We rent and sell equipment to contractors who cut joints and service trenches in concrete floors, yards and roads. They need a walk-behind electric floor saw that one person can run, in wet cutting, for a full shift.

1. Volume: 150 saws a year.
2. Blades: standard 508 mm diamond blades, up to 4 mm thick, with a 25.4 mm bore and a hole for a 3/8 in (9.53 mm) drive pin on a 28.6 mm radius. Rim speed 50 to 65 m/s, with at least 20 kW from the motor.
3. Depth: at least 175 mm, set by the operator and repeated from cut to cut. Raised, the blade clears the floor by at least 25 mm.
4. Reach: cuts on either side of the saw, and up to a wall ahead. The blade stays guarded in normal cutting.
5. Feed: smoothly variable, forward and reverse, while the blade keeps its speed. Top speed 45 to 70 m/min.
6. Supply: 460 V three-phase and earth through a 60 A pin-and-sleeve connector. The saw must not restart by itself after a power cut.
7. If the mains fail in a cut, the operator can still raise the blade.
8. Water: from a garden hose with a 3/4-11.5 NH coupling, at up to 6 bar, to both faces of the blade. No passage under 5 mm, because site water carries grit.
9. Mass at most 550 kg. The saw passes through a 1.1 m opening, ready to cut.
10. Turning the saw on the spot takes no more than 700 N at the grips. Each grip also takes 400 N downward.
11. The operator follows a chalk line from behind the handles.
12. Wear parts and fuses can be reached without unwiring the mains.
13. It works outdoors, in rain and concrete slurry.

The designer's answer:

**What the blade and the floor demand**

A 508 mm blade has a 254 mm radius, so a 175 mm cut brings its axis within 79 mm of the floor. Nothing bulky can share that axis. I choose a 22.4 kW, 1,760 rpm motor. It gives 22,400 / 184 = 122 N·m, or 97 N·m at the faster blade shaft.

The other loads are 400 N down on each grip and on the control panel, 200 N up on the guard's handle and 6 bar in the water line. I estimate the saw's mass at 500 kg, or 4.9 kN.

**Getting 22 kW down to a low shaft**

| Choice | Option | Result |
|---|---|---|
| Blade drive | Blade on the motor shaft | The motor's radius is 200 mm: 254 − 200 = 54 mm of depth. Fails |
| | Motor above, belts to a low shaft | 194 mm of depth. Chosen |
| Depth motion | Blade shaft on vertical slides, motor fixed | Belt centres would change from about 359 to 545 mm. Fails |
| | Whole saw tilts about its rear axle | Belt centres stay at 404 mm. Chosen |
| Lift power | Pump on the mains | Dead in a power cut. Fails |
| | 12 V battery pump | Works without mains. Chosen |

The motor lies crosswise, parallel to the blade shaft, so plain belts suffice. Pulleys of 59.7 and 47.6 mm radius give 1,760 × 1.254 = 2,207 rpm, and a rim speed of π × 0.508 × 2,207 / 60 = 58.7 m/s. Belt speed is 11 m/s, so the pull is 22,400 / 11 = 2,040 N, or about 290 N for each of seven 3V belts. A nut on a fixed bolt jacks the motor mount back to tension them.

The blade shaft is 34.9 mm thick and carries an arbor at each end. Keys drive the inner flanges. The nuts have left- and right-hand threads, so that cutting tightens them.

**Tilting, holding and stopping at depth**

The arbor is 728 mm from the rear axle. From 5° nose up to 13.5° nose down, it moves from 294 to 60 mm above the floor. The blade then clears the floor by 40 mm, or cuts 194 mm deep. The 50.8 mm flange radius leaves nearly 10 mm over the floor at full depth, and the belt protector's lower edge about 6 mm.

A 50 mm bore cylinder pushes the front axle frame away from the deck. It acts 144 to 146 mm from the tilt axis over the whole travel. Even with all the weight above the front axle, it needs 4.9 × 440 / 144 = 15 kN. That is 76 bar, against the pump's 200. It uses 47 mm of its 50 mm stroke.

A needle valve lets the saw sink under its own weight. The lever returns to neutral by springs.

The depth stop is a steel loop that catches a pin on the axle frame. An M20 screw moves it, and a crank at the panel turns the nut. Its 34 mm of travel takes about 13.5 turns, or 17 mm of blade height a turn. With only the 28 mm that bring the blade clear of the floor, trapped oil alone would hold the saw fully raised. The last 6 mm let the stop hold it there, for transport and blade changes. They need a short shoulder on the screw: at 11 mm it stays 4 mm above the deck, where 17 mm would run into it. The nut still holds 21 mm of thread. With the same upper bound on weight, the loop carries 4.9 × 440 / 102 = 21 kN. This pushes up the screw, whose thread relief has π × 8² = 201 mm² and sees 105 MPa. At full depth the pin bears 3 mm off the screw's axis. Bending then adds 21,000 × 3 / 402 = 157 MPa, which makes 262 MPa against a yield of 345 MPa. The thread holds its setting by friction.

**Feed without touching blade speed**

A separate belt drives a hydrostatic transmission, and a chain drives the rear axle. Top speed is 1,760 × 47.6/55 / 7 / 3 = 72.5 rpm on 254 mm wheels, or 58 m/min. The transmission's control arm gives forward, neutral and reverse. A friction washer holds the lever where it is left. Left out of neutral, it would let the saw drive off as the motor starts. So the transmission has a switch over its control shaft, closed only in neutral, in series with the start button.

**Cutting on both sides**

A tapered tongue stands on each side of the frame. The blade guard drops over either one and latches; a shaft guard covers the other arbor. The guard's front half swings up, and with the front pointer stowed back the blade then leads the rest of the saw, by about 90 mm at full depth. Water reaches both faces through two tubes, and the smallest bore is 6 mm.

A front pointer swings down onto the line, and a slotted arm marks it at the rear. The blade runs 454 mm from the saw's middle on the right and 404 mm on the left. The arm therefore has a standoff on each side, 105 mm long on the right and 105 − 50 = 55 mm on the left.

**Grips, turning and service**

To turn the saw, the operator lifts its rear wheels by the grips, so the front axle is only 440 mm ahead of the rear one. I estimate the centre of gravity 270 mm ahead of the rear axle, and the grips are 950 mm behind it. The lift is then 4,900 × 170 / 1,390 = 600 N.

The handlebars are 25.4 mm tube with a 4 mm wall. At the clamp, 400 N × 649 mm / 1,254 mm³ = 207 MPa. S235 would leave little margin, so they are S355.

The power inlet is bolted to a plate on the tower's frame. The rear cover carries no wiring and comes off with four screws.

The front wheels run through the slurry, which would wear out open roller bearings. Theirs are sealed ball bearings.

**Pieces and processes at 150 a year**

Laser cutting and folding need no dedicated dies, so they make most of the saw.

| Pieces | Material | Process and what it asks |
|---|---|---|
| Deck 6 mm, corner and ribs 8 mm, axle arms 12 mm | S235 | Laser, press brake, MIG weld, powder coat; 8 mm inside radius on 6 mm plate |
| Tower sheets and blade guard 3 mm, belt guard 2 mm, control panel 5 mm | S235 | Laser, fold or roll, weld, powder coat; seams open to the torch |
| Handlebars, tongues, depth screw and loop | S355 | Saw, turn or laser; zinc or paint |
| Blade shaft, rear axle, flanges | C45 | Turn, mill or broach; thread reliefs, round-ended shaft keyways |
| Motor mount | Cast iron | Sand cast, machine; 12 mm walls, 1.5° draft |
| Pulleys | Cast iron | Turn, drill, broach; keyways right through |
| Pivot sleeves | Phosphor bronze | Turn |
| Manifold, hinge leaf | 6061-T6 | Saw, mill, drill, tap; straight crossing passages |
| Instrument pod | ASA | Thermoform, trim; 15° draft |
| Splash flap | EPDM | Mould; tapered studs |
| Plate wrench | 450 HB wear steel | Laser; no bends |

Motor, starter, transmission, cylinder, pump, battery, bearings, wheels, belts, chain, valves and fasteners are bought.

**Order of assembly**

1. Weld and coat the frame, tower frames, axle frame and guards.
2. Bolt on the tower frames, motor mount, depth stop, transmission, pump and battery.
3. Fit the front panel, idler, cylinder, axle frame, wheels and blade shaft.
4. Fit the starter, power inlet and control panel while the tower is open, then its sides.
5. Set the motor on, fit the travel belt, close the chain, then fit the blade belts.
6. Close the frame corner, belt guard and rear cover.
7. Add flanges, guards, pointers and handlebars.

**Check against the brief**

| Need | Verdict |
|---|---|
| 1. 150 a year | Met by the choice of processes |
| 2. Blade, rim speed, power | Met: arbor and pin fit; 58.7 m/s; 22.4 kW |
| 3. Depth, clearance | Met: 194 mm and 40 mm; repeatability to be tested |
| 4. Either side, wall ahead | Met, with the front pointer stowed back |
| 5. Feed | Met by calculation: 58 m/min |
| 6. Supply, no restart | Met: 60 A inlet; the starter's contactor drops out with the supply and needs the start button again |
| 7. Raising without mains | Met by the battery pump; lifts per charge to be tested |
| 8. Water | Met: NH inlet, two outlets, 6 mm; leaks at 6 bar to be tested |
| 9. Mass, width | Mass not shown: the estimate is only 50 kg under the limit, so the pieces must be added up before release and the saw weighed. Width met: 974 mm over spring posts and shaft guard |
| 10. Turning, grip load | Estimated 600 N, to be tested; bars 207 MPa, brackets and tower to be tested |
| 11. Chalk line | Met on either side. For the left, the rear pointer moves to the shorter standoff, and the front rod must be turned end for end |
| 12. Service | Met: no mains wiring on any cover |
| 13. Rain and slurry | To be tested, with the front wheels on sealed bearings; enclosure ratings of motor and starter still to be specified |
| One person, a full shift | Not shown: belt ratings, bearing lives and the transmission's heat are to be worked out |

**Trade-offs, and one open fault**

- The travel lever has no neutral detent. The start button does nothing until the operator has found neutral.
- Between cuts, only trapped oil holds the blade up. If the needle's seat wears beyond the valve arm's 15° of free movement, the saw creeps down until the valve is reset. A burst hose would drop it at once. This one I can't accept yet: the cylinder needs a hose-burst valve at its port, which isn't in the model. For transport and blade changes, the operator must first wind the depth stop all the way down, which takes up to 13.5 turns.
- The endless travel belt lies behind the chain, which must be opened to change it.
- Large plates keep square laser-cut edges, where powder coat is thin.

design.py (build123d, millimetres) builds the pieces and their assembly, and ends with product, the parts list, where each made piece names the folder of its shop programs. Its other words: bodies: what moves as one, the first standing still; joins: how the copies of a body hold; joints: a tree, each at 0 in the pose drawn; after: joints that move first; holds_by: the pair that keeps a setting, or hand, or load; stops: copies that meet at the end of a range; loops: pins that close a linkage; couples: gears, screws, belts and cables; followers: pushed along until they touch; rolls: how it runs on the floor; springs: their two ends; cables: drawn only; order: each copy with the way it comes from, and how far; show: about six seconds of the product at work; comes_out: pulls right out; along: threaded on before the wire is fixed; limbs: a latch, tab or flap that bends as part of its piece; yearly: how many are made in a year; spec: the ratings, loads, sizes and flows of such a product. Part 1 of 5:

FILE: design.py
"""Walk-behind concrete floor saw, 30 hp electric. x runs forward from the rear axle, y to the operator's left."""
from functools import cache
from math import acos, asin, atan2, cos, degrees, dist, hypot, radians, sin, sqrt, tan

from build123d import *


CUT = Mode.SUBTRACT
UP, DOWN, FORE, AFT, LEFT, RIGHT = (0, 0, 1), (0, 0, -1), (1, 0, 0), (-1, 0, 0), (0, 1, 0), (0, -1, 0)
SIDES = (-1, 1)


def polar(r, angle, start=(0, 0)):
    return start[0] + r * cos(radians(angle)), start[1] + r * sin(radians(angle))


def station(x, y, z, lean=0):
    """A place whose z axis leans back by an angle."""
    return Pos(x, y, z) * Rot(0, -lean, 0)


def spot(place, *point):
    return tuple((place * Pos(*point)).position)


def way(place, direction):
    return tuple((Rot(*place.orientation) * Pos(*direction)).position)


def facing(y, side, x=0, z=0):
    """A place whose y axis points to that side."""
    return Pos(x, y, z) * Rot(0, 0, 90 - 90 * side)


# Stock and standard parts
PLATE, PLATE_R, SHEET, SHEET_R, THIN, LUG, THICK, THICK_R = 6, 8, 3, 3.5, 2, 5, 8, 10
PITCH = {6: 1, 8: 1.25, 10: 1.5, 12: 1.75, 14: 2, 16: 2, 20: 2.5}
CLEAR = {6: 6.6, 8: 9, 10: 11, 12: 13.5, 14: 15.5}
FLATS = {6: 10, 8: 13, 10: 16, 12: 18, 14: 21, 16: 24, 20: 30}
HEAD = {6: 4, 8: 5.3, 10: 6.4, 12: 7.5, 14: 8.8}
NUT = {6: 5.2, 8: 6.8, 10: 8.4, 12: 10.8, 20: 18}
WASHER = {6: (6.4, 12, 1.6), 8: (8.4, 16, 1.6), 10: (10.5, 20, 2), 12: (13, 24, 2.5), 14: (15, 28, 2.5)}
KEY_W, KEY_H, KEY_SINK, KEY_PLAY, KEY_ROOM, SHORT_KEY, AXLE_KEY, LONG_KEY = 8, 7, 4, 0.1, 0.3, 18, 28, 56  # DIN 6885 A
ARBOR_KEY, ARBOR_KEY_L, ARBOR_KEY_SINK = 9.53, 28.6, 5.7  # 3/8 in square key with 3/4 in of straight flank
GROOVE_W, GROOVE_DEEP, GROOVE_PITCH, GROOVE_FLANK, BELT_DEEP = 8.9, 8.6, 10.3, 19, 7.5  # 3V belt section
GROOVE_ROOT = GROOVE_W - 2 * GROOVE_DEEP * tan(radians(GROOVE_FLANK))
PIPE, PIPE_PITCH, PIPE_DRILL = 13.16, 1.337, 11.5  # ISO 7-1 Rp 1/4 parallel port and its tap drill; R 1/4 taper fittings seal in it with tape
HOSE_THREAD, HOSE_PITCH = 27, 2.209  # 3/4-11.5 NH

# Frame
DECK, HALF, FRONT, TAIL = 305, 347, 792, -277
UNDER, EDGE, SKIRT_TOP = DECK - PLATE, HALF - PLATE - PLATE_R, DECK - PLATE - PLATE_R
NOTCH_X, NOTCH_Y, LIP_Z, ARCH_R, TAIL_LEAN = 560, 238, 227, 140, 36
TAIL_AT = station(TAIL, 0, SKIRT_TOP, TAIL_LEAN)
TAIL_BOLTS, STANDOFF_AT, STANDOFF, REAR_POINTER_LEAN = [(20, -45), (20, -157)], (-172, 237), 105, -30
SKIRT = [(TAIL, SKIRT_TOP), polar(196, TAIL_LEAN - 90, (TAIL, SKIRT_TOP)), (-130, 158), (130, 131), (225, 131), (NOTCH_X, 196)]
TOW_HOLES, TOW_D, SKIRT_HOLE = [(-115, 260), (115, 260)], 38, (180, 171)
CORNER_FRONT, CORNER_SIDE, PROTECTOR_BOLTS = [(197, 238), (223, 238)], [(535, 238), (535, 268)], [(285, 268), (322, 268)]
RAIL_W, RAIL_H, RAIL_X, TAB_X, TAB_W, TAB_TOP = 50, 40, (238, 745), (307, 394), 63, 360
COVER_X, COVER_Y, COVER_BOLTS = (209, 620), (-286, -200), [(240, -262), (582, -262)]
HANGER_Y, HANGER_T, BEAM, BEAM_WALL, RIB_Y, RIB_H = 187.5, 15, 50, 4, 149, 75
VENT_AT, VENT_D = (0, 100, -BEAM / 2), 5  # lets a welded tube breathe
LEAD_HOLES, LEAD_D = [(70, -45), (105, 120)], 32  # depth cable and oil hose
MAINS_D, MAINS_BEND, MAINS_X, MAINS_Y, MAINS_SLOT = 20, 80, (719, 190), -46, 31  # the motor cable goes down through the deck, and up again
TROUGH_X, TROUGH_W, TROUGH_H = (245, 750), 50, 42
MAINS_SLOTS = [(x + s * MAINS_SLOT / 2, MAINS_Y) for x, s in zip(MAINS_X, SIDES)]

# Wheels and axle frame; the saw tilts about its rear axle
WHEEL_R, AXLE_D, WHEEL_SEAT, HUB_Y, HUB_L = 127, 30, 25, 268, 72
AXLE_BEARING_SPAN, SLEEVE_D, SLEEVE_STEP, PIVOT_PLAY = 117, 55, 50, 0.3  # two-bolt flange bearing 206
ARM_T, ARM_Y, FRONT_AXLE, FRONT_WHEEL_W, JOURNAL = 12, 172, (440, 76), 50, 20
CROSS_TUBES, LUG_PIN, LUG_T, LUG_GAP, PIN_D = [(165, 100), (385, 90)], (-60.5, 38), 8, 21, 16
STOP_PIN, ROD_PIN = [(x + LUG_PIN[0], z + LUG_PIN[1]) for x, z in CROSS_TUBES]
BARREL_PIN, STROKE, SINK, RISE = (55, 262), 50, -13.5, 5  # tilt at full depth and fully raised


def swung(point, tilt):
    """Where a point of the axle frame lies on the main frame when that is tilted nose up."""
    x, z = point[0], point[1] - WHEEL_R
    return polar(hypot(x, z), degrees(atan2(z, x)) - tilt, (0, WHEEL_R))


RAM = dist(BARREL_PIN, ROD_PIN)
RAM_IN, RAM_OUT = [dist(BARREL_PIN, swung(ROD_PIN, tilt)) - RAM for tilt in (SINK, RISE)]
RAM_AT = station(BARREL_PIN[0], 0, BARREL_PIN[1], degrees(atan2(ROD_PIN[1] - BARREL_PIN[1], ROD_PIN[0] - BARREL_PIN[0])))

# Motor (NEMA 286T feet and shaft) and blade drive
MOTOR_X, MOTOR_R, MOTOR_Y, MOTOR_SHAFT, MOTOR_KEY, SHAFT_HEIGHT, FOOT_T = 456, 200, (-385, 160), 47.6, 12.7, 178, 13
MOUNT_L, MOUNT_W, MOUNT_H, MOUNT_Y, MOUNT_WALL, DRAFT = 378, 314, 54, -34, 12, 1.5
MOTOR_Z = DECK + MOUNT_H + SHAFT_HEIGHT
FOOT_HOLES = [(s * 139.7, y) for s in SIDES for y in (-151, 90.3)]
MOUNT_HOLES = [(s * 167, MOUNT_Y + t * 136) for s in SIDES for t in SIDES]
TENSION_X, TENSION_Y, TENSION_Z = 755, 76, 338
SHAFT_D, ARBOR, ARBOR_PITCH, ARBOR_L, ARBOR_THREAD = 34.9, 25.4, 1.814, 78, 30  # 1 in blade bore, 1-14 nuts
SHAFT_FLATS, FLATS_Y, FLATS_MILL = 30, (-414, -406), 8  # the plate wrench holds the shaft here
PAD_T, BLOCK_HEIGHT, BLOCK_SPAN, BLOCK_THREAD, BLOCK_Y = 20, 47.6, 80, 20, (-303, 195)  # tapped-base bearing block
SHAFT_X, SHAFT_Z, SHOULDERS = 720, UNDER - PAD_T - BLOCK_HEIGHT, (-422, 372)
FLANGE_R, INNER_T, OUTER_T, DRIVE_PIN, DRIVE_PIN_R = 50.8, 32, 18, 9.53, 28.6  # 3/8 in drive pin of a 1 in bore blade
MOTOR_PULLEY_R, BLADE_PULLEY_R, BELTS_Y = 59.7, 47.6, [248 + k * GROOVE_PITCH for k in range(7)]
PULLEY_Y, MOTOR_HUB_Y, BLADE_HUB_Y, MOTOR_HUB_R, BLADE_HUB_R = (239, 319), 211, 335, 40, 32
MOTOR_SET_Y, BLADE_SET_Y, BLADE_KEY_Y = MOTOR_HUB_Y + 7, BLADE_HUB_Y - 8, 307
MOTOR_SHAFT_END, MOTOR_KEY_Y, MOTOR_KEY_L, MOTOR_SLIDE = MOTOR_HUB_Y + 117.5, 277, 83, (-25, 50)
MOTOR_SETS, BLADE_SETS = (DOWN, FORE), (UP, FORE)

# Travel drive
DRIVE_Y, DRIVE_R, INPUT_AT, INPUT_R, IDLER_AT, IDLER_R = 232, 47.6, (-94, 367), 55, (343, 369), 35
OUTPUT_AT, CHAIN_Y, SPROCKET_R, PINION_R, UNIT_SHAFT, UNIT_RATIO = (0, 402), 250, 69, 20.5, 25, 7
UNIT_LIFT, IDLER_SLIDE, HUB_END, HUB_SET_Y, HUB_KEY_Y, AXLE_KEY_Y = 18, (-120, 100), 17, 11.5, 7, 2
SWASH_AT, SWASH_ARM = (-60, 62, 415), 65
NEUTRAL_AT, NEUTRAL_H = (SWASH_AT[0], 90, 450), 36  # neutral switch, over the control shaft
SWASH_ANCHOR = (SWASH_AT[0] + SWASH_ARM, SWASH_AT[1], 515)
UNIT_BOLTS, PUMP_BOLTS = [(x, y) for x in (-182, 62) for y in (85, 165)], [(-242, -215), (-88, -215)]
IDLER_BOLTS = [(IDLER_AT[0] + slide, DRIVE_Y - 56) for slide in IDLER_SLIDE]
BATTERY_AT, BATTERY, TERMINAL_AT, TERMINAL_H, FOAM, FOAM_ROOM = (-155, -45), (166, 175, 125), (60, -72), 15, 6, 4
STRAP_BOLTS = [(BATTERY_AT[0] + s * (BATTERY[0] / 2 + 19), BATTERY_AT[1]) for s in SIDES]

# Tower
INSIDE, POST, POST_T, PANEL, WALL_LEAN, BACK_LEAN, SLOPE = 333, 40, 6, 5, 6, 8, 18
POST_Y, PANEL_HALF = INSIDE - POST / 2, INSIDE - 0.5
WALL, BACK, CONSOLE = station(144, 0, DECK, WALL_LEAN), station(TAIL, 0, DECK + PLATE, BACK_LEAN), station(0, 0, 1011, SLOPE)
FOOT_BOLTS, FOOT_END = (168, -215), 187
SIDE_FRONT_BOLTS, SIDE_BACK_BOLTS = (83, 393, 660), (49, 308)
BACK_BOLTS, SIDE_STUD = (120, 480), 540  # the stud ties the side to its post beside the handlebar
WALL_BOLTS = {-1: (64, 427, 523), 1: (64, 210, 427, 523)}
CONSOLE_X, CONSOLE_BOLTS = (-358, 64), (-318, 20)
WALL_FOOT, VISOR_ROOT, VISOR_SLOPE, VISOR, VISOR_LIP = 29, 722, 33, 158, 42
VISOR_PEAK = polar(VISOR, VISOR_SLOPE, (0, VISOR_ROOT))
VISOR_END = polar(VISOR_LIP, VISOR_SLOPE - 85, VISOR_PEAK)
VISOR_AT, LIP_AT = WALL * station(0, 0, VISOR_ROOT, VISOR_SLOPE), WALL * station(VISOR_PEAK[0], 0, VISOR_PEAK[1], VISOR_SLOPE - 85)
FAIRLEAD_AT, INLET_AT, INLET_BOLTS = (105, 305), (112, 644), [(75, 695), (36, 640)]
STARTER_Y, STARTER_Z = -140, 508
STARTER_BOLTS = [(STARTER_Y + s * 85, STARTER_Z + t * 88) for s in SIDES for t in SIDES]
HOSE_D, HOSE_IN, HOSE_OUT, HOSE_HOLE, INLET_TAIL = 15, (150, 695), (70, 170), 22, 44
SOCKET_AT, SOCKET_FLANGE, SOCKET_HOLES, SOCKET_BOX = (220, 395), (110, 106), (85, 77), 110  # IEC 60309 flanged inlet
SOCKET_PLATE, SOCKET_BORE, SOCKET_ROOM, SOCKET_EARTH = (180, 126), 60, 3, -74
SOCKET_BOLTS = [(s * SOCKET_HOLES[0] / 2, t * SOCKET_HOLES[1] / 2) for s in SIDES for t in SIDES]
# Cable glands: thread, cable, number of cables, and place in the starter's back
GLANDS = {"Mains gland": (32, MAINS_D, 1, (-85, 470)), "Earth gland": (25, 5, 4, (-85, 545)), "Control gland": (32, 6, 5, (-190, 545)),
          "Charger gland": (16, 4, 2, (-190, 470))}
GLAND_THREAD, GLAND_H, MOTOR_GLAND = 10, 30, (33, 60, -140)  # the motor cable leaves by the starter's floor
BAR_D, BAR_WALL, BAR_L, BAR_AT, BRACKET_H = 25.4, 4, 1025, station(-304, 0, 863.5, 5), 32
BAR_Y, BAR_END = INSIDE + SHEET + BAR_D / 2, 316
BRACKET = [(-14, 9.5), (-14, -11.2), (264, -168), (311, 9.5)]

# Controls, on the sloping panel
TRAVEL_AT, TRAVEL_SWING, TRAVEL_ROD, TRAVEL_BOLTS = (-262, -13, -130), 28, (30, 232), [(-317, -43), (-244, -43)]
LIFT_AT, LIFT_SWING, LIFT_WEB, LIFT_BOLTS, LIFT_TAIL = (-267, -104, -50), (-15, 40), -122, [(-289, -150), (-250, -189)], 48
RAISE_AT, RAISE_PUSH, LEVER_SPRING_D, LEVER_SPRING_WIRE, DISC_SPRING = (19, -35), 1, 12, 1.6, 1.55
# Lift lever and neutral arm turn freely on the valve's stem. The valve spring holds the neutral arm on a stop on the bracket; the weaker
# lever spring holds the lever against that arm's stud, and pulls the valve arm back until the needle seats
VALVE_ARM_Y, VALVE_ARM_R, VALVE_STUD, STUD_D, LEVER_POST, ARM_POST = LUG / 2 + 0.2, 11, (16.5, 20), 8, (0, 30), (100, 0)
EYE_REACH, EYE_ANGLE, EYE_R, LEVER_SPRING_Y = 58, 180 + LIFT_SWING[1] / 2, 7.5, 17
VALVE_EYE = polar(EYE_REACH, EYE_ANGLE)
VALVE_POST = (VALVE_EYE[0], -180)
STOP_SIDE = EYE_ANGLE + degrees(acos((VALVE_ARM_R - EYE_R) / EYE_REACH))
NEUTRAL_STOP = polar(40, STOP_SIDE - 90, polar(VALVE_ARM_R + STUD_D / 2, STOP_SIDE))
# the stud swings 15 degrees before it meets the valve arm: so far the arm can follow a seat that beds in
LOST_MOTION = degrees(atan2(VALVE_STUD[1], VALVE_STUD[0]) - asin((VALVE_ARM_R + STUD_D / 2) / hypot(*VALVE_STUD)))
WATER_AT, WATER_SWING, WATER_SCREWS = (-245, 55, -32), 45, [(-250, 36), (-222, 36)]
PULLS, BUTTONS, WRENCH_AT, PLATE_WRENCH_AT = [(-304, 129), (-216, 129)], [(-306, 232), (-240, 232)], (10, 203), (18, 238)
POD_REAR, POD_T, POD_SLOPE, POD_DRAFT = -159, 2, 27, 15
POD_FACE = station(POD_REAR, 0, 0, POD_SLOPE)
POD_SCREWS = [(x, s * y) for x, y in ((-178, 190), (-105, 272)) for s in SIDES]
METER_AT, DIAL_AT, TOGGLE_AT, LAMP_AT = (81, 0), (64, -140), (51, 175), (86, 175)
POD_HOLES = [(48.5, METER_AT), (12.5, DIAL_AT), (12.5, TOGGLE_AT), (12.5, LAMP_AT)]

# Depth stop, along the crank's axis
STOP_X, STOP_Y = 87, -134
STOP = station(STOP_X, STOP_Y, DECK, WALL_LEAN)
LOOP_T, LOOP_TOP, NUT_FOOT, CUP_TOP, CAP_T, CUP_D, CUP_BOLT, CUP_FOOT_T, CROSS_PIN = 10, 39, 50, 133, 10, 60, 48, 12, 4
JOINT_Z, JOINT_L, ROD_D, CRANK_Z, CRANK_TURN = CUP_TOP + CAP_T + 0.8, 68, 12, 805, 52
LOOP_END, LOOP_SHUT = [spot(STOP.inverse(), x, 0, z)[2] + PIN_D / 2 for x, z in (swung(STOP_PIN, SINK), swung(STOP_PIN, RISE))]
PIN_ZS = (JOINT_Z + 10, JOINT_Z + JOINT_L - 10, CRANK_Z + 12)
BUSH_X = Plane.XY.intersect(Axis(CONSOLE.inverse() * STOP)).X

# Blade guard, about the arbor
GUARD_R, GUARD_W, SPLIT, FLAT, BACK_TANGENT, FLAP_LEAN = 285, 90, 83.5, 12.5, 135.5, 10
GUARD_Y = -(HALF + RAIL_W + LUG + 0.5 + GUARD_W / 2)
GUARD = Pos(SHAFT_X, GUARD_Y, SHAFT_Z)
KNEE = polar(356, BACK_TANGENT + 90, polar(GUARD_R, BACK_TANGENT))
HEEL, TOE = polar(76, FLAP_LEAN - 90, KNEE), polar(18, -SINK - 90, polar(GUARD_R, -SINK))
SPLIT_TOP, SPLIT_FOOT, HINGE = polar(GUARD_R / cos(radians(FLAT)), SPLIT), (77, -1.5), polar(318, SPLIT)
HINGE_X, HINGE_Z = hypot(*HINGE) * sin(radians(FLAT)), hypot(*HINGE) * cos(radians(FLAT)) - GUARD_R
HINGE_W, LEAF_W, HINGE_BOLTS, LEAF_BOLTS = 76, 45, [(14, -17), (14, 17), (40, 0)], [(-14, -13), (-14, 13), (-40, 0)]
HANDLE_AT, HANDLE_SPREAD, HANDLE_LEG, HANDLE_R, HANDLE_D = 116.5, 12, 45, 24, 12
POCKET_X, POCKET_Z, POCKET_HALF, POCKET_WALL, TAPER = -35, (74, 149), 35.5, 6, 15
POCKET_HEEL_L = 20
LATCH_PIVOT, LATCH_EYE, LATCH_ANCHOR, HOOK_Z, LATCH_SWING = (-64, 167), (-141, 181), (-223, 103), 116, 12
SPRING_D, SPRING_WIRE = 8, 1
MANIFOLD_BOLTS, BARB_Y, BARB_Z = [(-11, -22), (-11, 22)], 15, 24
TUBE_D, TUBE_BORE, SPRAY_Y, GUIDE_AT, GUIDE_Y = 12.7, 6.35, 22, (-90, 125), 29  # water tubes beside the blade
LOCK_Z, LOCK_T, LOCK_STUD, LOCK_BUTTON, LOCK_ROOT, LOCK_SCREWS, LOCK_FLEX = 110, 1.5, 42, 82, 150, (158, 178), 3.2  # on the inner side
GUARD_INSIDE = GUARD_W / 2 - SHEET
FLAP_BOLT, FLAP_SPAN, FLAP_L, FLAP_FOLD = 25, 40, 96, 88


def on_band(angle, along=0):
    """A place on the guard's rim: x runs forward along it, z outward."""
    x, z = polar(GUARD_R, angle)
    return station(x, 0, z, angle - 90) * Pos(along, 0, 0)


def bow(first, last):
    """The corner between two tangents of the guard's rim."""
    return polar(GUARD_R / cos(radians(last - first) / 2), (first + last) / 2)


def taper(side, z, inset=0):
    """A point on the rear (-1) or front edge of the guard's pocket."""
    return POCKET_X + side * (POCKET_HALF - inset + (POCKET_Z[1] - z) * tan(radians(TAPER))), z


HINGE_AT, LEAF_AT, MANIFOLD_AT = on_band(SPLIT + FLAT), on_band(SPLIT - FLAT), on_band(BACK_TANGENT, -55)
FLAP_AT = station(HEEL[0], 0, HEEL[1], FLAP_LEAN)
SPRAY_AT = on_band(HANDLE_AT)

# Belt guard and shaft guard
BELT_GUARD_Y, BELT_GUARD_FOOT = (214, INSIDE + SHEET), 254
BELT_GUARD = [(130, 712), (420, 676, 2100), (FRONT + THIN, 524, 150), (FRONT + THIN, BELT_GUARD_FOOT)]
HOOD, HOOD_L, HOOD_KNOB = [(55, 32), (25, 72), (-25, 72), (-62, 25), (-62, -10)], 92, (POCKET_X, 110)
HOOD_SCREWS = [(s * 46, 14) for s in SIDES]
HOOD_Y = HALF + THICK + LUG + 0.5

# Front pointer, about its pivot
POINTER_X, POINTER_Z, POINTER_LEAN = 785, 335, 3
POINTER = station(POINTER_X, 0, POINTER_Z, -POINTER_LEAN)
LEG, LEG_Y, RUNG, RUNG_Z, TOP_D, TOP_Z, TOP_HALF, KNOB_Y = 25, 146.5, 20, 458, 22, 910, 312, 290
CASTOR_R, CASTOR_X, FORK_GAP, DISC_Y, POINTER_PIVOT, KNOB_HOLE = 38, 51, 35, -325, 8.3, 10.5
CRUSH_D = 12  # sleeve through each leg at its pivot


def pointer_drop(tilt):
    """How far the pointer swings until its wheel is on the floor."""
    height = swung((POINTER_X, POINTER_Z), -tilt)[1]
    return degrees(acos((CASTOR_R - height) / hypot(CASTOR_X, TOP_Z)) - atan2(CASTOR_X, TOP_Z)) - POINTER_LEAN + tilt


# Sketch and feature tools

def outline(*corners, mode=Mode.ADD):
    """A polygon; a third number rounds that corner."""
    face = Face(Wire.make_polygon([c[:2] for c in corners]))
    for x, y, r in (c for c in corners if len(c) == 3):
        face = face.fillet_2d(r, [face.vertices().sort_by_distance((x, y, 0))[0]])
    add(face, mode=mode)


def folded(t, *corners):
    """The section of bent sheet that lies left of this line; a third number is a bend's inside radius."""
    points = [Vector(c[:2]) for c in corners]
    runs = [(b - a).normalized() for a, b in zip(points, points[1:])]
    near, far = [], []
    for corner, point, u, v in zip(corners, points, runs[:1] + runs, runs + runs[-1:]):
        other, left = point + Vector(UP).cross(u + v) * t / (1 + u.dot(v)), u.cross(v).Z > 0
        near.append((point.X, point.Y, *(r + t * left for r in corner[2:])))
        far.append((other.X, other.Y, *(r + t * (not left) for r in corner[2:])))
    outline(*near, *far[::-1])


def holes(d, *centres):
    with Locations(*centres):
        Circle(d / 2, mode=CUT)


def slot(a, b, width, mode=CUT):
    with Locations(((a[0] + b[0]) / 2, (a[1] + b[1]) / 2)):
        SlotCenterToCenter(dist(a, b), width, rotation=degrees(atan2(b[1] - a[1], b[0] - a[0])), mode=mode)


def thicken_to(t, mode=Mode.ADD):
    extrude(amount=t / 2, both=True, mode=mode)

def rod(d, start, direction, length, mode=Mode.ADD):
    with Locations(Plane(start, z_dir=direction)):
        Cylinder(d / 2, length, align=(Align.CENTER, Align.CENTER, Align.MIN), mode=mode)


def bore(d, start, direction, length):
    rod(d, start, direction, length, CUT)


def drilled(d, start, direction, depth):
    """A blind hole that ends in the drill's point."""
    bore(d, start, direction, depth)
    with Locations(Plane(start, z_dir=direction).offset(depth)):
        Cone(d / 2, 0, 0.3 * d, align=(Align.CENTER, Align.CENTER, Align.MIN), mode=CUT)


def tapped(d, start, direction, depth, pitch=None):
    """A blind thread, with its tap drill three pitches deeper."""
    pitch = pitch or PITCH[d]
    bore(d, start, direction, depth)
    bore(d - pitch, start, direction, depth + 3 * pitch)

def block(x, y, z, mode=Mode.ADD):
    with Locations((sum(x) / 2, sum(y) / 2, sum(z) / 2)):
        Box(abs(x[1] - x[0]), abs(y[1] - y[0]), abs(z[1] - z[0]), mode=mode)


def hexagon(flats, z0, z1):
    """A hexagon with chamfered corners."""
    r, c = flats / 2, flats * 0.062
    with BuildPart() as p:
        with BuildSketch(Plane.XY.offset(z0)):
            RegularPolygon(r, 6, major_radius=False)
        extrude(amount=z1 - z0)
        with BuildSketch(Plane.XZ):
            outline((0, z0), (r, z0), (r * 1.2, z0 + 1.6 * c), (r * 1.2, z1 - 1.6 * c), (r, z1), (0, z1))
        revolve(axis=Axis.Z, mode=Mode.INTERSECT)
    return p.part


def key_seat(d, y, length, width=KEY_W, sink=KEY_SINK):
    """The room for a round-ended key on top of a shaft along y."""
    with BuildPart() as p:
        with BuildSketch(Plane.XY.offset(d / 2 - sink)):
            slot((0, y - (length - width) / 2), (0, y + (length - width) / 2), width + 0.02, Mode.ADD)
        extrude(amount=2 * sink)
    return p.part


def key_top(d):
    return d / 2 - KEY_SINK + KEY_H


def keyway(top, y, width=KEY_W):
    block((-(width + KEY_PLAY) / 2, (width + KEY_PLAY) / 2), y, (0, top + KEY_ROOM), CUT)


def grooves(r, ys):
    """The rim of a V-pulley as (radius, y) corners."""
    root = GROOVE_ROOT / 2
    return [(r - deep, y + off) for y in ys for deep, off in ((0, -GROOVE_W / 2), (GROOVE_DEEP, -root), (GROOVE_DEEP, root), (0, GROOVE_W / 2))]


def flange_along(a, b, height):
    """A square bend and its flange on the edge a-b of a sheet that lies left of it."""
    run, reach = Vector(a) - Vector(b), SHEET + SHEET_R
    with BuildPart() as p:
        with BuildSketch(Plane(b, x_dir=Vector(UP).cross(run), z_dir=run)):
            folded(SHEET, (0, 0), (reach, 0, SHEET_R), (reach, height))
        extrude(amount=run.length)
    return p.part


def wrap(wheels):
    """The closed path round wheels (x, y, radius), given counter-clockwise."""
    pairs = list(zip(wheels, wheels[1:] + wheels[:1]))
    normals = [degrees(atan2(b[1] - a[1], b[0] - a[0]) - acos((a[2] - b[2]) / dist(a[:2], b[:2]))) for a, b in pairs]
    with BuildLine() as path:
        for (a, b), here, after in zip(pairs, normals, normals[1:] + normals[:1]):
            Line(polar(a[2], here, a), polar(b[2], here, b))
            CenterArc(b[:2], b[2], here, (after - here) % 360)
    return path.wire()


def endless(wheels, *section):
    """A belt or chain in the xz plane; its section is given as (outward, across) corners."""
    path = Plane.XZ * wrap(wheels)
    run = path.edges().filter_by(GeomType.LINE)[0]
    with BuildPart() as p:
        with BuildSketch(Plane(run @ 0, (run % 0).cross(Vector(RIGHT)), run % 0)):
            outline(*section)
        sweep(path=path)
    return p.part


def reach(drop, half_width, angle):
    """How far along the panel the edge of a lever gets, from a pivot that far below."""
    return drop * tan(radians(angle)) + half_width / cos(radians(angle))


# Frame

def make_deck():
    lip = FRONT - PLATE - PLATE_R
    with BuildPart() as p:
        with BuildSketch(Plane.XY.offset(UNDER)):
            outline((TAIL, -EDGE), (lip, -EDGE), (lip, NOTCH_Y), (NOTCH_X, NOTCH_Y, 10), (NOTCH_X, EDGE), (TAIL, EDGE))
            holes(CLEAR[12], *[(x, s * POST_Y) for x in FOOT_BOLTS for s in SIDES], *[(STOP_X, STOP_Y + s * CUP_BOLT) for s in SIDES])
            holes(CLEAR[14], *[(SHAFT_X + s * BLOCK_SPAN / 2, y) for y in BLOCK_Y for s in SIDES])
            holes(CLEAR[8], *UNIT_BOLTS, *PUMP_BOLTS, *STRAP_BOLTS, *IDLER_BOLTS, *COVER_BOLTS)
            holes(LEAD_D, *LEAD_HOLES)
            with Locations(*MAINS_SLOTS):
                SlotCenterToCenter(MAINS_SLOT, LEAD_D, mode=CUT)
            holes(CLEAR[10], (239, -POST_Y))
            for x, y in MOUNT_HOLES:
                slot(*[(MOTOR_X + x + slide, y) for slide in MOTOR_SLIDE], CLEAR[12])
            slot((712, -108), (712, -88), 20)
            slot((-62, CHAIN_Y), (62, CHAIN_Y), 24)  # chain
            with Locations((STOP_X, STOP_Y)):
                Rectangle(52, LOOP_T + 0.8, mode=CUT)  # keeps the depth screw from turning
        extrude(amount=PLATE)
        for side, end, nose in ((-1, lip, [(670, LIP_Z), (lip, LIP_Z)]), (1, NOTCH_X, [])):
            with BuildSketch(Plane.YZ.offset(TAIL)):
                folded(PLATE, *[(side * HALF, SKIRT_TOP), (side * HALF, DECK, PLATE_R), (side * EDGE, DECK)][::side])
            extrude(amount=end - TAIL)
            with BuildSketch(Plane.XZ.offset(-side * (HALF - PLATE / 2))):
                outline(*SKIRT, *nose, (end, SKIRT_TOP))
                holes(2 * ARCH_R, (0, WHEEL_R))
                holes(TOW_D, SKIRT_HOLE)
                holes(CLEAR[12], STANDOFF_AT, *[spot(TAIL_AT, x, 0, z)[::2] for x, z in TAIL_BOLTS])
                if side < 0:
                    slot((SHAFT_X, SHAFT_Z - 30), (SHAFT_X, SHAFT_Z), 44)
                else:
                    holes(CLEAR[8], *CORNER_SIDE)
            thicken_to(PLATE)
        with BuildSketch(Plane.XZ.offset(-NOTCH_Y)):
            folded(PLATE, (FRONT, LIP_Z), (FRONT, DECK, PLATE_R), (lip, DECK))
        extrude(amount=NOTCH_Y + EDGE)
        for y, z in TOW_HOLES:
            bore(TOW_D, (FRONT, y, z), AFT, PLATE)
        with Locations(*[Plane((FRONT, y, z), z_dir=FORE) for y, z in CORNER_FRONT]):
            CounterSinkHole(CLEAR[8] / 2, 9, PLATE, 90)
    return p.part


def make_hanger():
    with BuildPart() as p:
        with BuildSketch(Plane.XZ):
            outline((-65, UNDER - WHEEL_R), (-82, -48, 30), (82, -48, 30), (65, UNDER - WHEEL_R))
            holes(SLEEVE_D + PIVOT_PLAY, (0, 0))
            holes(14, *[(s * AXLE_BEARING_SPAN / 2, 0) for s in SIDES])
        thicken_to(HANGER_T)
    return p.part


def make_deck_rib():
    nose, foot, notch = FRONT - PLATE, UNDER - RIB_H, BEAM / 2 + 0.3
    with BuildPart() as p:
        with BuildSketch(Plane.XZ):
            outline((-220, UNDER), (-220, UNDER - 20), (-100, foot), (540, foot), (680, UNDER - 38), (nose, UNDER - 38), (nose, UNDER - 10), (nose - 10, UNDER),
                    (notch, UNDER), (notch, UNDER - BEAM, 4), (-notch, UNDER - BEAM, 4), (-notch, UNDER))
        thicken_to(THICK)
    return p.part


def make_cable_trough():  # carries the motor cable over the blade shaft and out of the spray
    y = TROUGH_W / 2
    with BuildPart() as p:
        with BuildSketch(Plane.YZ.offset(TROUGH_X[0])):
            folded(SHEET, (-y, 0), (-y, -TROUGH_H, SHEET_R), (y, -TROUGH_H, SHEET_R), (y, 0))
        extrude(amount=TROUGH_X[1] - TROUGH_X[0])
    return p.part


def make_stop_pad():  # spreads the depth stop's pull into the cross beam
    with BuildPart() as p:
        with BuildSketch():
            outline((BEAM / 2, -38), (150, -38, 10), (150, 20, 10), (BEAM / 2, 20))
            holes(CLEAR[12], (STOP_X, 0))
        extrude(amount=-CUP_FOOT_T)
    return p.part


def box_tube(w, h, wall, length):
    """Hollow section along y."""
    with BuildPart() as p:
        with BuildSketch(Plane.XZ):
            RectangleRounded(w, h, 1.5 * wall)
            RectangleRounded(w - 2 * wall, h - 2 * wall, 0.5 * wall, mode=CUT)
        thicken_to(length)
    return p.part


def make_cross_beam():
    with BuildPart() as p:
        add(box_tube(BEAM, BEAM, BEAM_WALL, 2 * HANGER_Y - HANGER_T))
        bore(VENT_D, VENT_AT, UP, BEAM_WALL)
    return p.part


def make_barrel_lug():
    with BuildPart() as p:
        with BuildSketch(Plane.XZ):
            outline((BEAM / 2, UNDER - 8), (BEAM / 2, BARREL_PIN[1] - 22), (BARREL_PIN[0] + 22, BARREL_PIN[1] - 22, 20), (BARREL_PIN[0] + 35, UNDER),
                    (BEAM / 2 + 8, UNDER))
            holes(PIN_D + PIVOT_PLAY, BARREL_PIN)
        thicken_to(LUG_T)
    return p.part


def make_bearing_pad():
    with BuildPart() as p:
        Box(112, 50, PAD_T, align=(Align.CENTER, Align.CENTER, Align.MAX))
        with GridLocations(BLOCK_SPAN, 0, 2, 1):
            Hole(CLEAR[14] / 2)
    return p.part


def make_guard_rail():
    with BuildPart() as p:
        add(box_tube(RAIL_W, RAIL_H, SHEET, RAIL_X[1] - RAIL_X[0]))
    return p.part


def make_tongue():
    top, foot = POCKET_Z[1] - POCKET_WALL - 2, 22
    low = [taper(s, POCKET_Z[0] - 8, POCKET_WALL) for s in SIDES]
    with BuildPart() as p:
        with BuildSketch(Plane.XZ):
            outline((low[0][0], foot), (low[1][0], foot), low[1], (*taper(1, top, POCKET_WALL), 4), (*taper(-1, top, POCKET_WALL), 4),
                    taper(-1, HOOK_Z + 1.5, POCKET_WALL), (LATCH_PIVOT[0] + 1, HOOK_Z + 1.5, 1), (LATCH_PIVOT[0] + 1, HOOK_Z - 7, 1), taper(-1, HOOK_Z - 22,
                        POCKET_WALL), low[0])
        thicken_to(LUG)
    return p.part


def make_outer_tab():
    with BuildPart() as p:
        with BuildSketch(Plane.XZ):
            outline((0, SKIRT_TOP - RAIL_H + 6), (TAB_W, SKIRT_TOP - RAIL_H + 6), (TAB_W, TAB_TOP, 6), (0, TAB_TOP, 6))
        thicken_to(LUG)
    return p.part


def make_inner_tab():
    with BuildPart() as p:
        with BuildSketch(Plane.XZ):
            outline((0, SKIRT_TOP), (TAB_W, SKIRT_TOP), (TAB_W, TAB_TOP - 20), (TAB_W - 28, TAB_TOP), (0, TAB_TOP, 6))
        thicken_to(LUG)
    return p.part


def make_tension_bracket():
    with BuildPart() as p:
        with BuildSketch():
            folded(PLATE, (-45, -34), (0, -34, PLATE_R), (0, 42))
        extrude(amount=57)
        bore(CLEAR[12], (0, 0, TENSION_Z - DECK), AFT, PLATE)
    return p.part


def make_pointer_lug():
    r = PLATE + PLATE_R
    with BuildPart() as p:
        with BuildSketch(Plane.XZ):
            outline((POINTER_X - 28, DECK), (FRONT - r, DECK), (FRONT - r, DECK - 6), (POINTER_X + 13, DECK - 6), (POINTER_X + 13, POINTER_Z + 15, 6),
                    (POINTER_X - 20, POINTER_Z + 15, 6))
            holes(2 * r, (FRONT - r, DECK - r))
            holes(POINTER_PIVOT, (POINTER_X, POINTER_Z))
        thicken_to(LUG)
    return p.part


def make_frame_corner():
    with BuildPart() as p:
        with BuildSketch(Plane.XY.offset(LIP_Z - 5)):
            folded(THICK, (FRONT - PLATE, CORNER_FRONT[0][0] - 16), (FRONT - PLATE, HALF + THICK, THICK_R), (CORNER_SIDE[0][0] - 22, HALF + THICK))
        extrude(amount=SKIRT_TOP - LIP_Z + 5)
        with BuildSketch(Plane.XZ.offset(-HALF)):
            slot((SHAFT_X, SHAFT_Z - 30), (SHAFT_X, SHAFT_Z), 44, Mode.ADD)
        extrude(amount=-THICK, mode=CUT)
        for d, places in ((8, CORNER_FRONT), (CLEAR[10], PROTECTOR_BOLTS)):
            for y, z in places:
                bore(d, (FRONT - PLATE, y, z), AFT, THICK)
        with Locations(*[Plane((x, HALF + THICK, z), z_dir=LEFT) for x, z in CORNER_SIDE]):
            CounterSinkHole(CLEAR[8] / 2, 9, THICK, 90)
    return p.part


def make_belt_protector():
    knee = (FRONT, 214)
    with BuildPart() as p:
        with BuildSketch(Plane.XZ.offset(-HALF + 4)):
            folded(PLATE, polar(34, 230, knee), (*knee, PLATE_R), (FRONT, UNDER))
        extrude(amount=78)
        with BuildSketch(Plane.YZ.offset(FRONT)):
            for y, z in PROTECTOR_BOLTS:
                slot((y, z - 8), (y, z + 14), CLEAR[10], Mode.ADD)
        extrude(amount=-PLATE, mode=CUT)
    return p.part


def make_tail_plate():
    y = HALF - PLATE
    with BuildPart() as p:
        with BuildSketch(Plane.XY.offset(-175)):
            folded(SHEET, (36, y), (0, y, SHEET_R), (0, -y, SHEET_R), (36, -y))
        extrude(amount=148)
        for x, z in TAIL_BOLTS:
            bore(CLEAR[12], (x, -y, z), LEFT, 2 * y)
    return p.part


def make_cover_plate():
    with BuildPart() as p:
        with BuildSketch():
            outline(*[(COVER_X[i], COVER_Y[j], 3) for i, j in ((0, 0), (1, 0), (1, 1), (0, 1))])
            holes(CLEAR[8], *COVER_BOLTS)
        extrude(amount=PLATE)
    return p.part


# Axles and lift

def mirrored(half):
    """A shaft's whole profile from that of its +y end, given outward."""
    return [(0, -half[-1][1]), *[(r, -y, *rounding) for r, y, *rounding in half[::-1]], *half, (0, half[-1][1])]


def threaded_end(d, pitch, start, end):
    """A relief and a chamfered thread, outward from start."""
    root = d / 2 - round(0.8 * pitch, 1)
    return [(root, start), (root, start + 4), (d / 2, start + 4), (d / 2, end - (d / 2 - root)), (root, end)]


WHEEL_NUT_PITCH, AXLE_THREAD = 1.5, 26
REAR_AXLE_END = [(AXLE_D / 2, HUB_Y - 0.5), (AXLE_D / 2 - 0.5, HUB_Y), (WHEEL_SEAT / 2, HUB_Y, 0.8), (WHEEL_SEAT / 2, HUB_Y + HUB_L - 5),
                 *threaded_end(20, WHEEL_NUT_PITCH, HUB_Y + HUB_L - 5, HUB_Y + HUB_L + 21)]
WHEEL_KEY_Y, SPROCKET_KEY_Y = HUB_Y + 33, CHAIN_Y + AXLE_KEY_Y
FRONT_WHEEL_Y = ARM_Y + ARM_T / 2 + 6
FRONT_AXLE_END = [(AXLE_D / 2, FRONT_WHEEL_Y - 0.5), (AXLE_D / 2 - 0.5, FRONT_WHEEL_Y), (JOURNAL / 2, FRONT_WHEEL_Y),
                  (JOURNAL / 2, FRONT_WHEEL_Y + FRONT_WHEEL_W + 0.5), (JOURNAL / 2 - 0.5, FRONT_WHEEL_Y + FRONT_WHEEL_W + 1)]


def make_rear_axle():
    with BuildPart() as p:
        with BuildSketch():
            outline(*mirrored(REAR_AXLE_END))
        revolve(axis=Axis.Y)
        add([key_seat(WHEEL_SEAT, s * WHEEL_KEY_Y, LONG_KEY) for s in SIDES] + [key_seat(AXLE_D, SPROCKET_KEY_Y, AXLE_KEY)], mode=CUT)
    return p.part


def make_front_axle():
    with BuildPart() as p:
        with BuildSketch():
            outline(*mirrored(FRONT_AXLE_END))
        revolve(axis=Axis.Y)
        for s in SIDES:
            tapped(12, (0, s * FRONT_AXLE_END[-1][1], 0), (0, -s, 0), AXLE_THREAD)
    return p.part


SLEEVE_BORE, SLEEVE_HEAD = 36, HANGER_Y + HANGER_T / 2 - ARM_Y - ARM_T / 2 - 1
SLEEVE = [(SLEEVE_D / 2, 0), (SLEEVE_D / 2, SLEEVE_HEAD), (SLEEVE_STEP / 2, SLEEVE_HEAD), (SLEEVE_STEP / 2, SLEEVE_HEAD + ARM_T + 2),
          (SLEEVE_STEP / 2 - 1, SLEEVE_HEAD + ARM_T + 3)]


def make_pivot_sleeve():
    with BuildPart() as p:
        with BuildSketch():
            outline((SLEEVE_BORE / 2, 0), *SLEEVE, (SLEEVE_BORE / 2, SLEEVE[-1][1]))
        revolve(axis=Axis.Y)
    return p.part


def make_axle_arm():
    x, z = FRONT_AXLE
    with BuildPart() as p:
        with BuildSketch(Plane.XZ):
            outline((-48, WHEEL_R + 50, 40), (-48, WHEEL_R - 58, 40), (x + 34, z - 32, 25), (x + 34, z + 46, 25), (200, 160, 100))
            holes(SLEEVE_STEP + PIVOT_PLAY, (0, WHEEL_R))
            holes(AXLE_D + PIVOT_PLAY, FRONT_AXLE)
        thicken_to(ARM_T)
    return p.part


def make_cross_tube():
    with BuildPart() as p:
        add(box_tube(BEAM, BEAM, BEAM_WALL, 2 * ARM_Y - ARM_T))
        bore(VENT_D, VENT_AT, UP, BEAM_WALL)
    return p.part


def make_pin_lug():
    (x, z), b = LUG_PIN, BEAM / 2
    with BuildPart() as p:
        with BuildSketch(Plane.XZ):
            outline((-b, -15), (-b, b - 6), (-b + 6, b + 2), (-b + 8, b), (15, b), (15, b + 12), (x - 21, z + 24, 20), (x - 21, z - 16, 20))
            holes(12, (-b + 6, b - 6))
            holes(PIN_D + PIVOT_PLAY, LUG_PIN)
        thicken_to(LUG_T)
    return p.part


PIN_GRIP = LUG_GAP + 2 * LUG_T + 0.6
CLEVIS_PIN = [(11, -4), (11, 0), (PIN_D / 2, 0), (PIN_D / 2, PIN_GRIP), (6, PIN_GRIP), (6, PIN_GRIP + 1.4), (PIN_D / 2, PIN_GRIP + 1.4),
              (PIN_D / 2, PIN_GRIP + 4), (PIN_D / 2 - 1, PIN_GRIP + 5)]


def make_clevis_pin():
    with BuildPart() as p:
        with BuildSketch():
            outline((0, -4), *CLEVIS_PIN, (0, CLEVIS_PIN[-1][1]))
        revolve(axis=Axis.Y)
    return p.part


def make_idler_bracket():  # slid forward, the idler takes up the travel belt as the motor is jacked back
    y, z = DRIVE_Y - 14, IDLER_AT[1] - DECK
    with BuildPart() as p:
        with BuildSketch(Plane.YZ.offset(IDLER_SLIDE[0] - 22)):
            folded(PLATE, (y - 58, 0), (y, 0, PLATE_R), (y, z + 26))
        extrude(amount=IDLER_SLIDE[1] - IDLER_SLIDE[0] + 44)
        with BuildSketch(Plane.XZ.offset(-y)):
            slot(*[(slide, z) for slide in IDLER_SLIDE], CLEAR[10], Mode.ADD)
        extrude(amount=PLATE, mode=CUT)
        for x, y in IDLER_BOLTS:
            bore(CLEAR[8], (x - IDLER_AT[0], y, 0), UP, PLATE)
    return p.part


def make_battery_tray():
    y = BATTERY[1] / 2 + 0.5 + THIN
    with BuildPart() as p:
        with BuildSketch(Plane.YZ):
            folded(THIN, (-y, 20), (-y, 0, THIN), (y, 0, THIN), (y, 20))
        thicken_to(BATTERY[0] + 65)
        for x, _ in STRAP_BOLTS:
            bore(CLEAR[8], (x - BATTERY_AT[0], 0, 0), UP, THIN)
    return p.part


def make_battery_strap():
    x, z = BATTERY[0] / 2 + 0.5, BATTERY[2] + FOAM_ROOM
    with BuildPart() as p:
        with BuildSketch(Plane.XZ):
            folded(THIN, (-x - 32, 0), (-x, 0, THIN), (-x, z, THIN), (x, z, THIN), (x, 0, THIN), (x + 32, 0))
        thicken_to(30)
        for x, _ in STRAP_BOLTS:
            bore(CLEAR[8], (x - BATTERY_AT[0], 0, 0), UP, THIN)
    return p.part


# Blade drive

FOOT_THREAD, MOUNT_THREAD, TENSION_DEEP = 24, 30, 45
MOUNT_PARTING, MOUNT_SUNK, DRAINS, DRAIN_D = MOUNT_H - 12, MOUNT_H - 3, [(0, MOUNT_Y + s * 90) for s in SIDES], 6.6


def mount_casting(stock=0):
    """The mount before drilling, with this much to machine off its top and its rim."""
    x, y, parting = MOUNT_L / 2 - MOUNT_WALL, MOUNT_W / 2 - MOUNT_WALL, Plane((0, MOUNT_Y, MOUNT_PARTING))
    with BuildPart() as p:
        for amount in (MOUNT_H - MOUNT_PARTING + stock, -MOUNT_PARTING - stock):
            with BuildSketch(parting):
                RectangleRounded(MOUNT_L, MOUNT_W, 16)
            extrude(amount=amount, taper=DRAFT)
        with BuildSketch(parting):  # hollow between four corner bosses
            quarter = [(x, y - 53, 10), (x - 54, y - 53, 15), (x - 54, y, 10)]
            half = quarter + [(-a, b, r) for a, b, r in quarter[::-1]]
            outline(*half, *[(-a, -b, r) for a, b, r in half])
        extrude(amount=-MOUNT_PARTING - stock, taper=-DRAFT, mode=CUT)
        fillet(p.faces().filter_by(Axis.Z).sort_by(Axis.Z)[1].edges(), 5)
        with BuildSketch(Plane.XZ.offset(-MOUNT_Y)):  # sunk between the motor's feet
            outline((-80, MOUNT_H + 7), (-65, MOUNT_SUNK, 5), (65, MOUNT_SUNK, 5), (80, MOUNT_H + 7))
        thicken_to(MOUNT_W + 10, CUT)
    return p.part

def make_motor_mount():
    with BuildPart() as p:
        add(mount_casting())
        for x, y in DRAINS:
            bore(DRAIN_D, (x, y, 0), UP, MOUNT_H)
        for x, y in FOOT_HOLES:
            tapped(12, (x, y, MOUNT_H), DOWN, FOOT_THREAD)
        for x, y in MOUNT_HOLES:
            bore(12, (x, y, 0), UP, MOUNT_THREAD)
            bore(12 - PITCH[12], (x, y, 0), UP, MOUNT_H)
        drilled(CLEAR[12], (MOUNT_L / 2, TENSION_Y, TENSION_Z - DECK), AFT, TENSION_DEEP)
    return p.part


SHAFT_HALF, SHAFT_MID = (SHOULDERS[1] - SHOULDERS[0]) / 2, sum(SHOULDERS) / 2
SHAFT_END = [(SHAFT_D / 2, SHAFT_HALF - 0.5), (SHAFT_D / 2 - 0.5, SHAFT_HALF), (ARBOR / 2, SHAFT_HALF, 1.2),
             (ARBOR / 2, SHAFT_HALF + ARBOR_L - ARBOR_THREAD - 4),
             *threaded_end(ARBOR, ARBOR_PITCH, SHAFT_HALF + ARBOR_L - ARBOR_THREAD - 4, SHAFT_HALF + ARBOR_L)]


def make_blade_shaft():
    with BuildPart() as p:
        with BuildSketch():
            outline(*mirrored(SHAFT_END))
        revolve(axis=Axis.Y)
        add([key_seat(ARBOR, s * (SHAFT_HALF + INNER_T / 2), ARBOR_KEY_L, ARBOR_KEY, ARBOR_KEY_SINK) for s in SIDES], mode=CUT)
        add(key_seat(SHAFT_D, BLADE_KEY_Y - SHAFT_MID, LONG_KEY), mode=CUT)
        with BuildSketch():
            for s in SIDES:
                slot(*[(s * (SHAFT_FLATS + FLATS_MILL) / 2, y - SHAFT_MID) for y in FLATS_Y], FLATS_MILL, Mode.ADD)
        thicken_to(SHAFT_D, CUT)
    return p.part


FLANGE_BORE, RELIEF_R, RELIEF, PIN_HOLE, PIN_SEAT = ARBOR / 2 + 0.03, 37, 1.5, 10.2, 9.5
ARBOR_KEY_TOP, INNER_HUB = ARBOR / 2 - ARBOR_KEY_SINK + ARBOR_KEY, 18
INNER_FLANGE = [(37, 0), (38, 1), (38, INNER_HUB, 0.8), (FLANGE_R - 3, INNER_HUB), (FLANGE_R, INNER_HUB + 3), (FLANGE_R, INNER_T - 0.5),
                (FLANGE_R - 0.5, INNER_T)]
INNER_BORE = [(RELIEF_R, INNER_T), (RELIEF_R - RELIEF, INNER_T - RELIEF), (FLANGE_BORE + 0.5, INNER_T - RELIEF), (FLANGE_BORE, INNER_T - RELIEF - 0.5),
              (FLANGE_BORE, 1.3), (FLANGE_BORE + 1.3, 0)]
OUTER_BORE = [(FLANGE_BORE, OUTER_T), (FLANGE_BORE, RELIEF + 0.5), (FLANGE_BORE + 0.5, RELIEF), (RELIEF_R - RELIEF, RELIEF), (RELIEF_R, 0)]
OUTER_FLANGE = [(FLANGE_R - 0.5, 0), (FLANGE_R, 0.5), (FLANGE_R, OUTER_T - 3), (FLANGE_R - 3, OUTER_T)]


def make_inner_flange():
    with BuildPart() as p:
        with BuildSketch():
            outline(*INNER_FLANGE, *INNER_BORE)
        revolve(axis=Axis.Y)
        keyway(ARBOR_KEY_TOP, (0, INNER_T), ARBOR_KEY)
        bore(PIN_HOLE, (0, 0, -DRIVE_PIN_R), LEFT, INNER_T)
    return p.part


def make_outer_flange():
    with BuildPart() as p:
        with BuildSketch():
            outline(*OUTER_FLANGE, *OUTER_BORE)
        revolve(axis=Axis.Y)
        bore(PIN_SEAT, (0, 0, -DRIVE_PIN_R), LEFT, OUTER_T)
    return p.part


MOTOR_KEY_TOP = MOTOR_SHAFT / 2 + 5.5
MOTOR_PULLEY = [(MOTOR_HUB_R - 1, MOTOR_HUB_Y), (MOTOR_HUB_R, MOTOR_HUB_Y + 1), (MOTOR_HUB_R, DRIVE_Y - 7), (DRIVE_R, DRIVE_Y - 7),
                *grooves(DRIVE_R, [DRIVE_Y]), (DRIVE_R, PULLEY_Y[0]), (MOTOR_PULLEY_R, PULLEY_Y[0]), *grooves(MOTOR_PULLEY_R, BELTS_Y),
                (MOTOR_PULLEY_R, PULLEY_Y[1])]
BLADE_PULLEY = [(BLADE_PULLEY_R, PULLEY_Y[0]), *grooves(BLADE_PULLEY_R, BELTS_Y), (BLADE_PULLEY_R, PULLEY_Y[1]), (BLADE_HUB_R, PULLEY_Y[1]),
                (BLADE_HUB_R, BLADE_HUB_Y - 1), (BLADE_HUB_R - 1, BLADE_HUB_Y)]


def pulley_bore(rim, shaft):
    r, start, end = shaft / 2 + 0.02, rim[0][1], rim[-1][1]
    return [(r + 1, end), (r, end - 1), (r, start + 1), (r + 1, start)]


def pulley(rim, shaft, key, top, set_y, screws):
    with BuildPart() as p:
        with BuildSketch():
            outline(*rim, *pulley_bore(rim, shaft))
        revolve(axis=Axis.Y)
        keyway(top, (rim[0][1], rim[-1][1]), key)
        for direction in screws:
            bore(8, (0, set_y, 0), direction, 45)
    return p.part


def make_motor_pulley():
    return pulley(MOTOR_PULLEY, MOTOR_SHAFT, MOTOR_KEY, MOTOR_KEY_TOP, MOTOR_SET_Y, MOTOR_SETS)


def make_blade_pulley():
    return pulley(BLADE_PULLEY, SHAFT_D, KEY_W, key_top(SHAFT_D), BLADE_SET_Y, BLADE_SETS)


# Tower

def make_foot_bar():
    with BuildPart() as p:
        block((TAIL, FOOT_END), (-POST / 2, POST / 2), (0, PLATE))
        for x in FOOT_BOLTS:
            bore(CLEAR[12], (x, 0, 0), UP, PLATE)
    return p.part


def make_top_bar():
    with BuildPart() as p:
        block((CONSOLE_X[0] - 14, CONSOLE_X[1] + 3), (-POST / 2, POST / 2), (-THICK, 0))
        for x in CONSOLE_BOLTS:
            bore(8, (x, 0, 0), DOWN, THICK)
    return p.part


def post_place(end, side):
    """The heel of a corner post; end is 1 at the front and -1 at the back."""
    return (WALL if end > 0 else BACK) * Pos(0, side * INSIDE, 0) * Rot(0, 0, {(1, -1): 90, (1, 1): 180, (-1, -1): 0, (-1, 1): -90}[end, side])


def post(end, side):
    own, wall = post_place(end, side).inverse(), WALL if end > 0 else BACK
    with BuildPart() as p:
        with BuildSketch(Plane.XY.offset(-20)):
            outline((0, 0), (POST, 0), (POST, POST_T), (POST_T, POST_T), (POST_T, POST), (0, POST))
        extrude(amount=800)
        split(bisect_by=Plane(own * Pos(0, 0, DECK + PLATE)))
        split(bisect_by=Plane(own * CONSOLE * Pos(0, 0, -PANEL - THICK)), keep=Keep.BOTTOM)
        for z in SIDE_FRONT_BOLTS if end > 0 else (*SIDE_BACK_BOLTS, SIDE_STUD):
            bore(CLEAR[8], spot(own * wall, -end * POST / 2, side * INSIDE, z), way(own, (0, -side, 0)), POST_T)
        for z in WALL_BOLTS[side] if end > 0 else BACK_BOLTS:
            bore(CLEAR[8] if end > 0 else 6, spot(own * wall, 0, side * POST_Y, z), way(own * wall, (-end, 0, 0)), POST_T)
    return p.part


def make_right_front_post():
    return post(1, -1)


def make_left_front_post():
    return post(1, 1)


def make_right_rear_post():
    return post(-1, -1)


def make_left_rear_post():
    return post(-1, 1)


SIDE_BOLTS = [spot(WALL, -POST / 2, 0, z)[::2] for z in SIDE_FRONT_BOLTS] + [spot(BACK, POST / 2, 0, z)[::2] for z in SIDE_BACK_BOLTS]


def make_tower_side():
    heel, shoulder, peak, back = (TAIL - 5, DECK), (-366, 891), (12, 1087), (-366, 830)
    with BuildPart() as p:
        with BuildSketch(Plane.XZ):
            with BuildLine():
                Polyline(heel, (165, DECK), (86, 1063), peak)
                ThreePointArc(peak, (-168, 980), shoulder)
                Line(shoulder, back)
                ThreePointArc(back, (-345, 580), heel)
            make_face()
            holes(CLEAR[8], *SIDE_BOLTS)
            holes(28, (-14, 930))
        thicken_to(SHEET)
    return p.part


def make_front_panel():
    with BuildPart() as p:
        with BuildSketch(Plane.XZ):
            folded(SHEET, VISOR_END, (*VISOR_PEAK, SHEET_R), (0, VISOR_ROOT, SHEET_R), (0, WALL_FOOT))
        thicken_to(2 * PANEL_HALF)
        with BuildSketch(Plane.YZ):
            for d, centres in ((CLEAR[8], [(s * POST_Y, z) for s in SIDES for z in WALL_BOLTS[s]]), (CLEAR[6], STARTER_BOLTS),
                               (HOSE_HOLE, [HOSE_IN, HOSE_OUT]), *[(d + 14, [at]) for d, _, _, at in GLANDS.values()]):
                with Locations(*centres):
                    Circle(d / 2)
            slot((DRIVE_Y, 0), (DRIVE_Y, 188), 24, Mode.ADD)  # transmission belt
        extrude(amount=SHEET, mode=CUT)
        own = WALL.inverse() * VISOR_AT
        bore(CLEAR[6], spot(own, *FAIRLEAD_AT, 0), way(own, DOWN), SHEET)
    return p.part
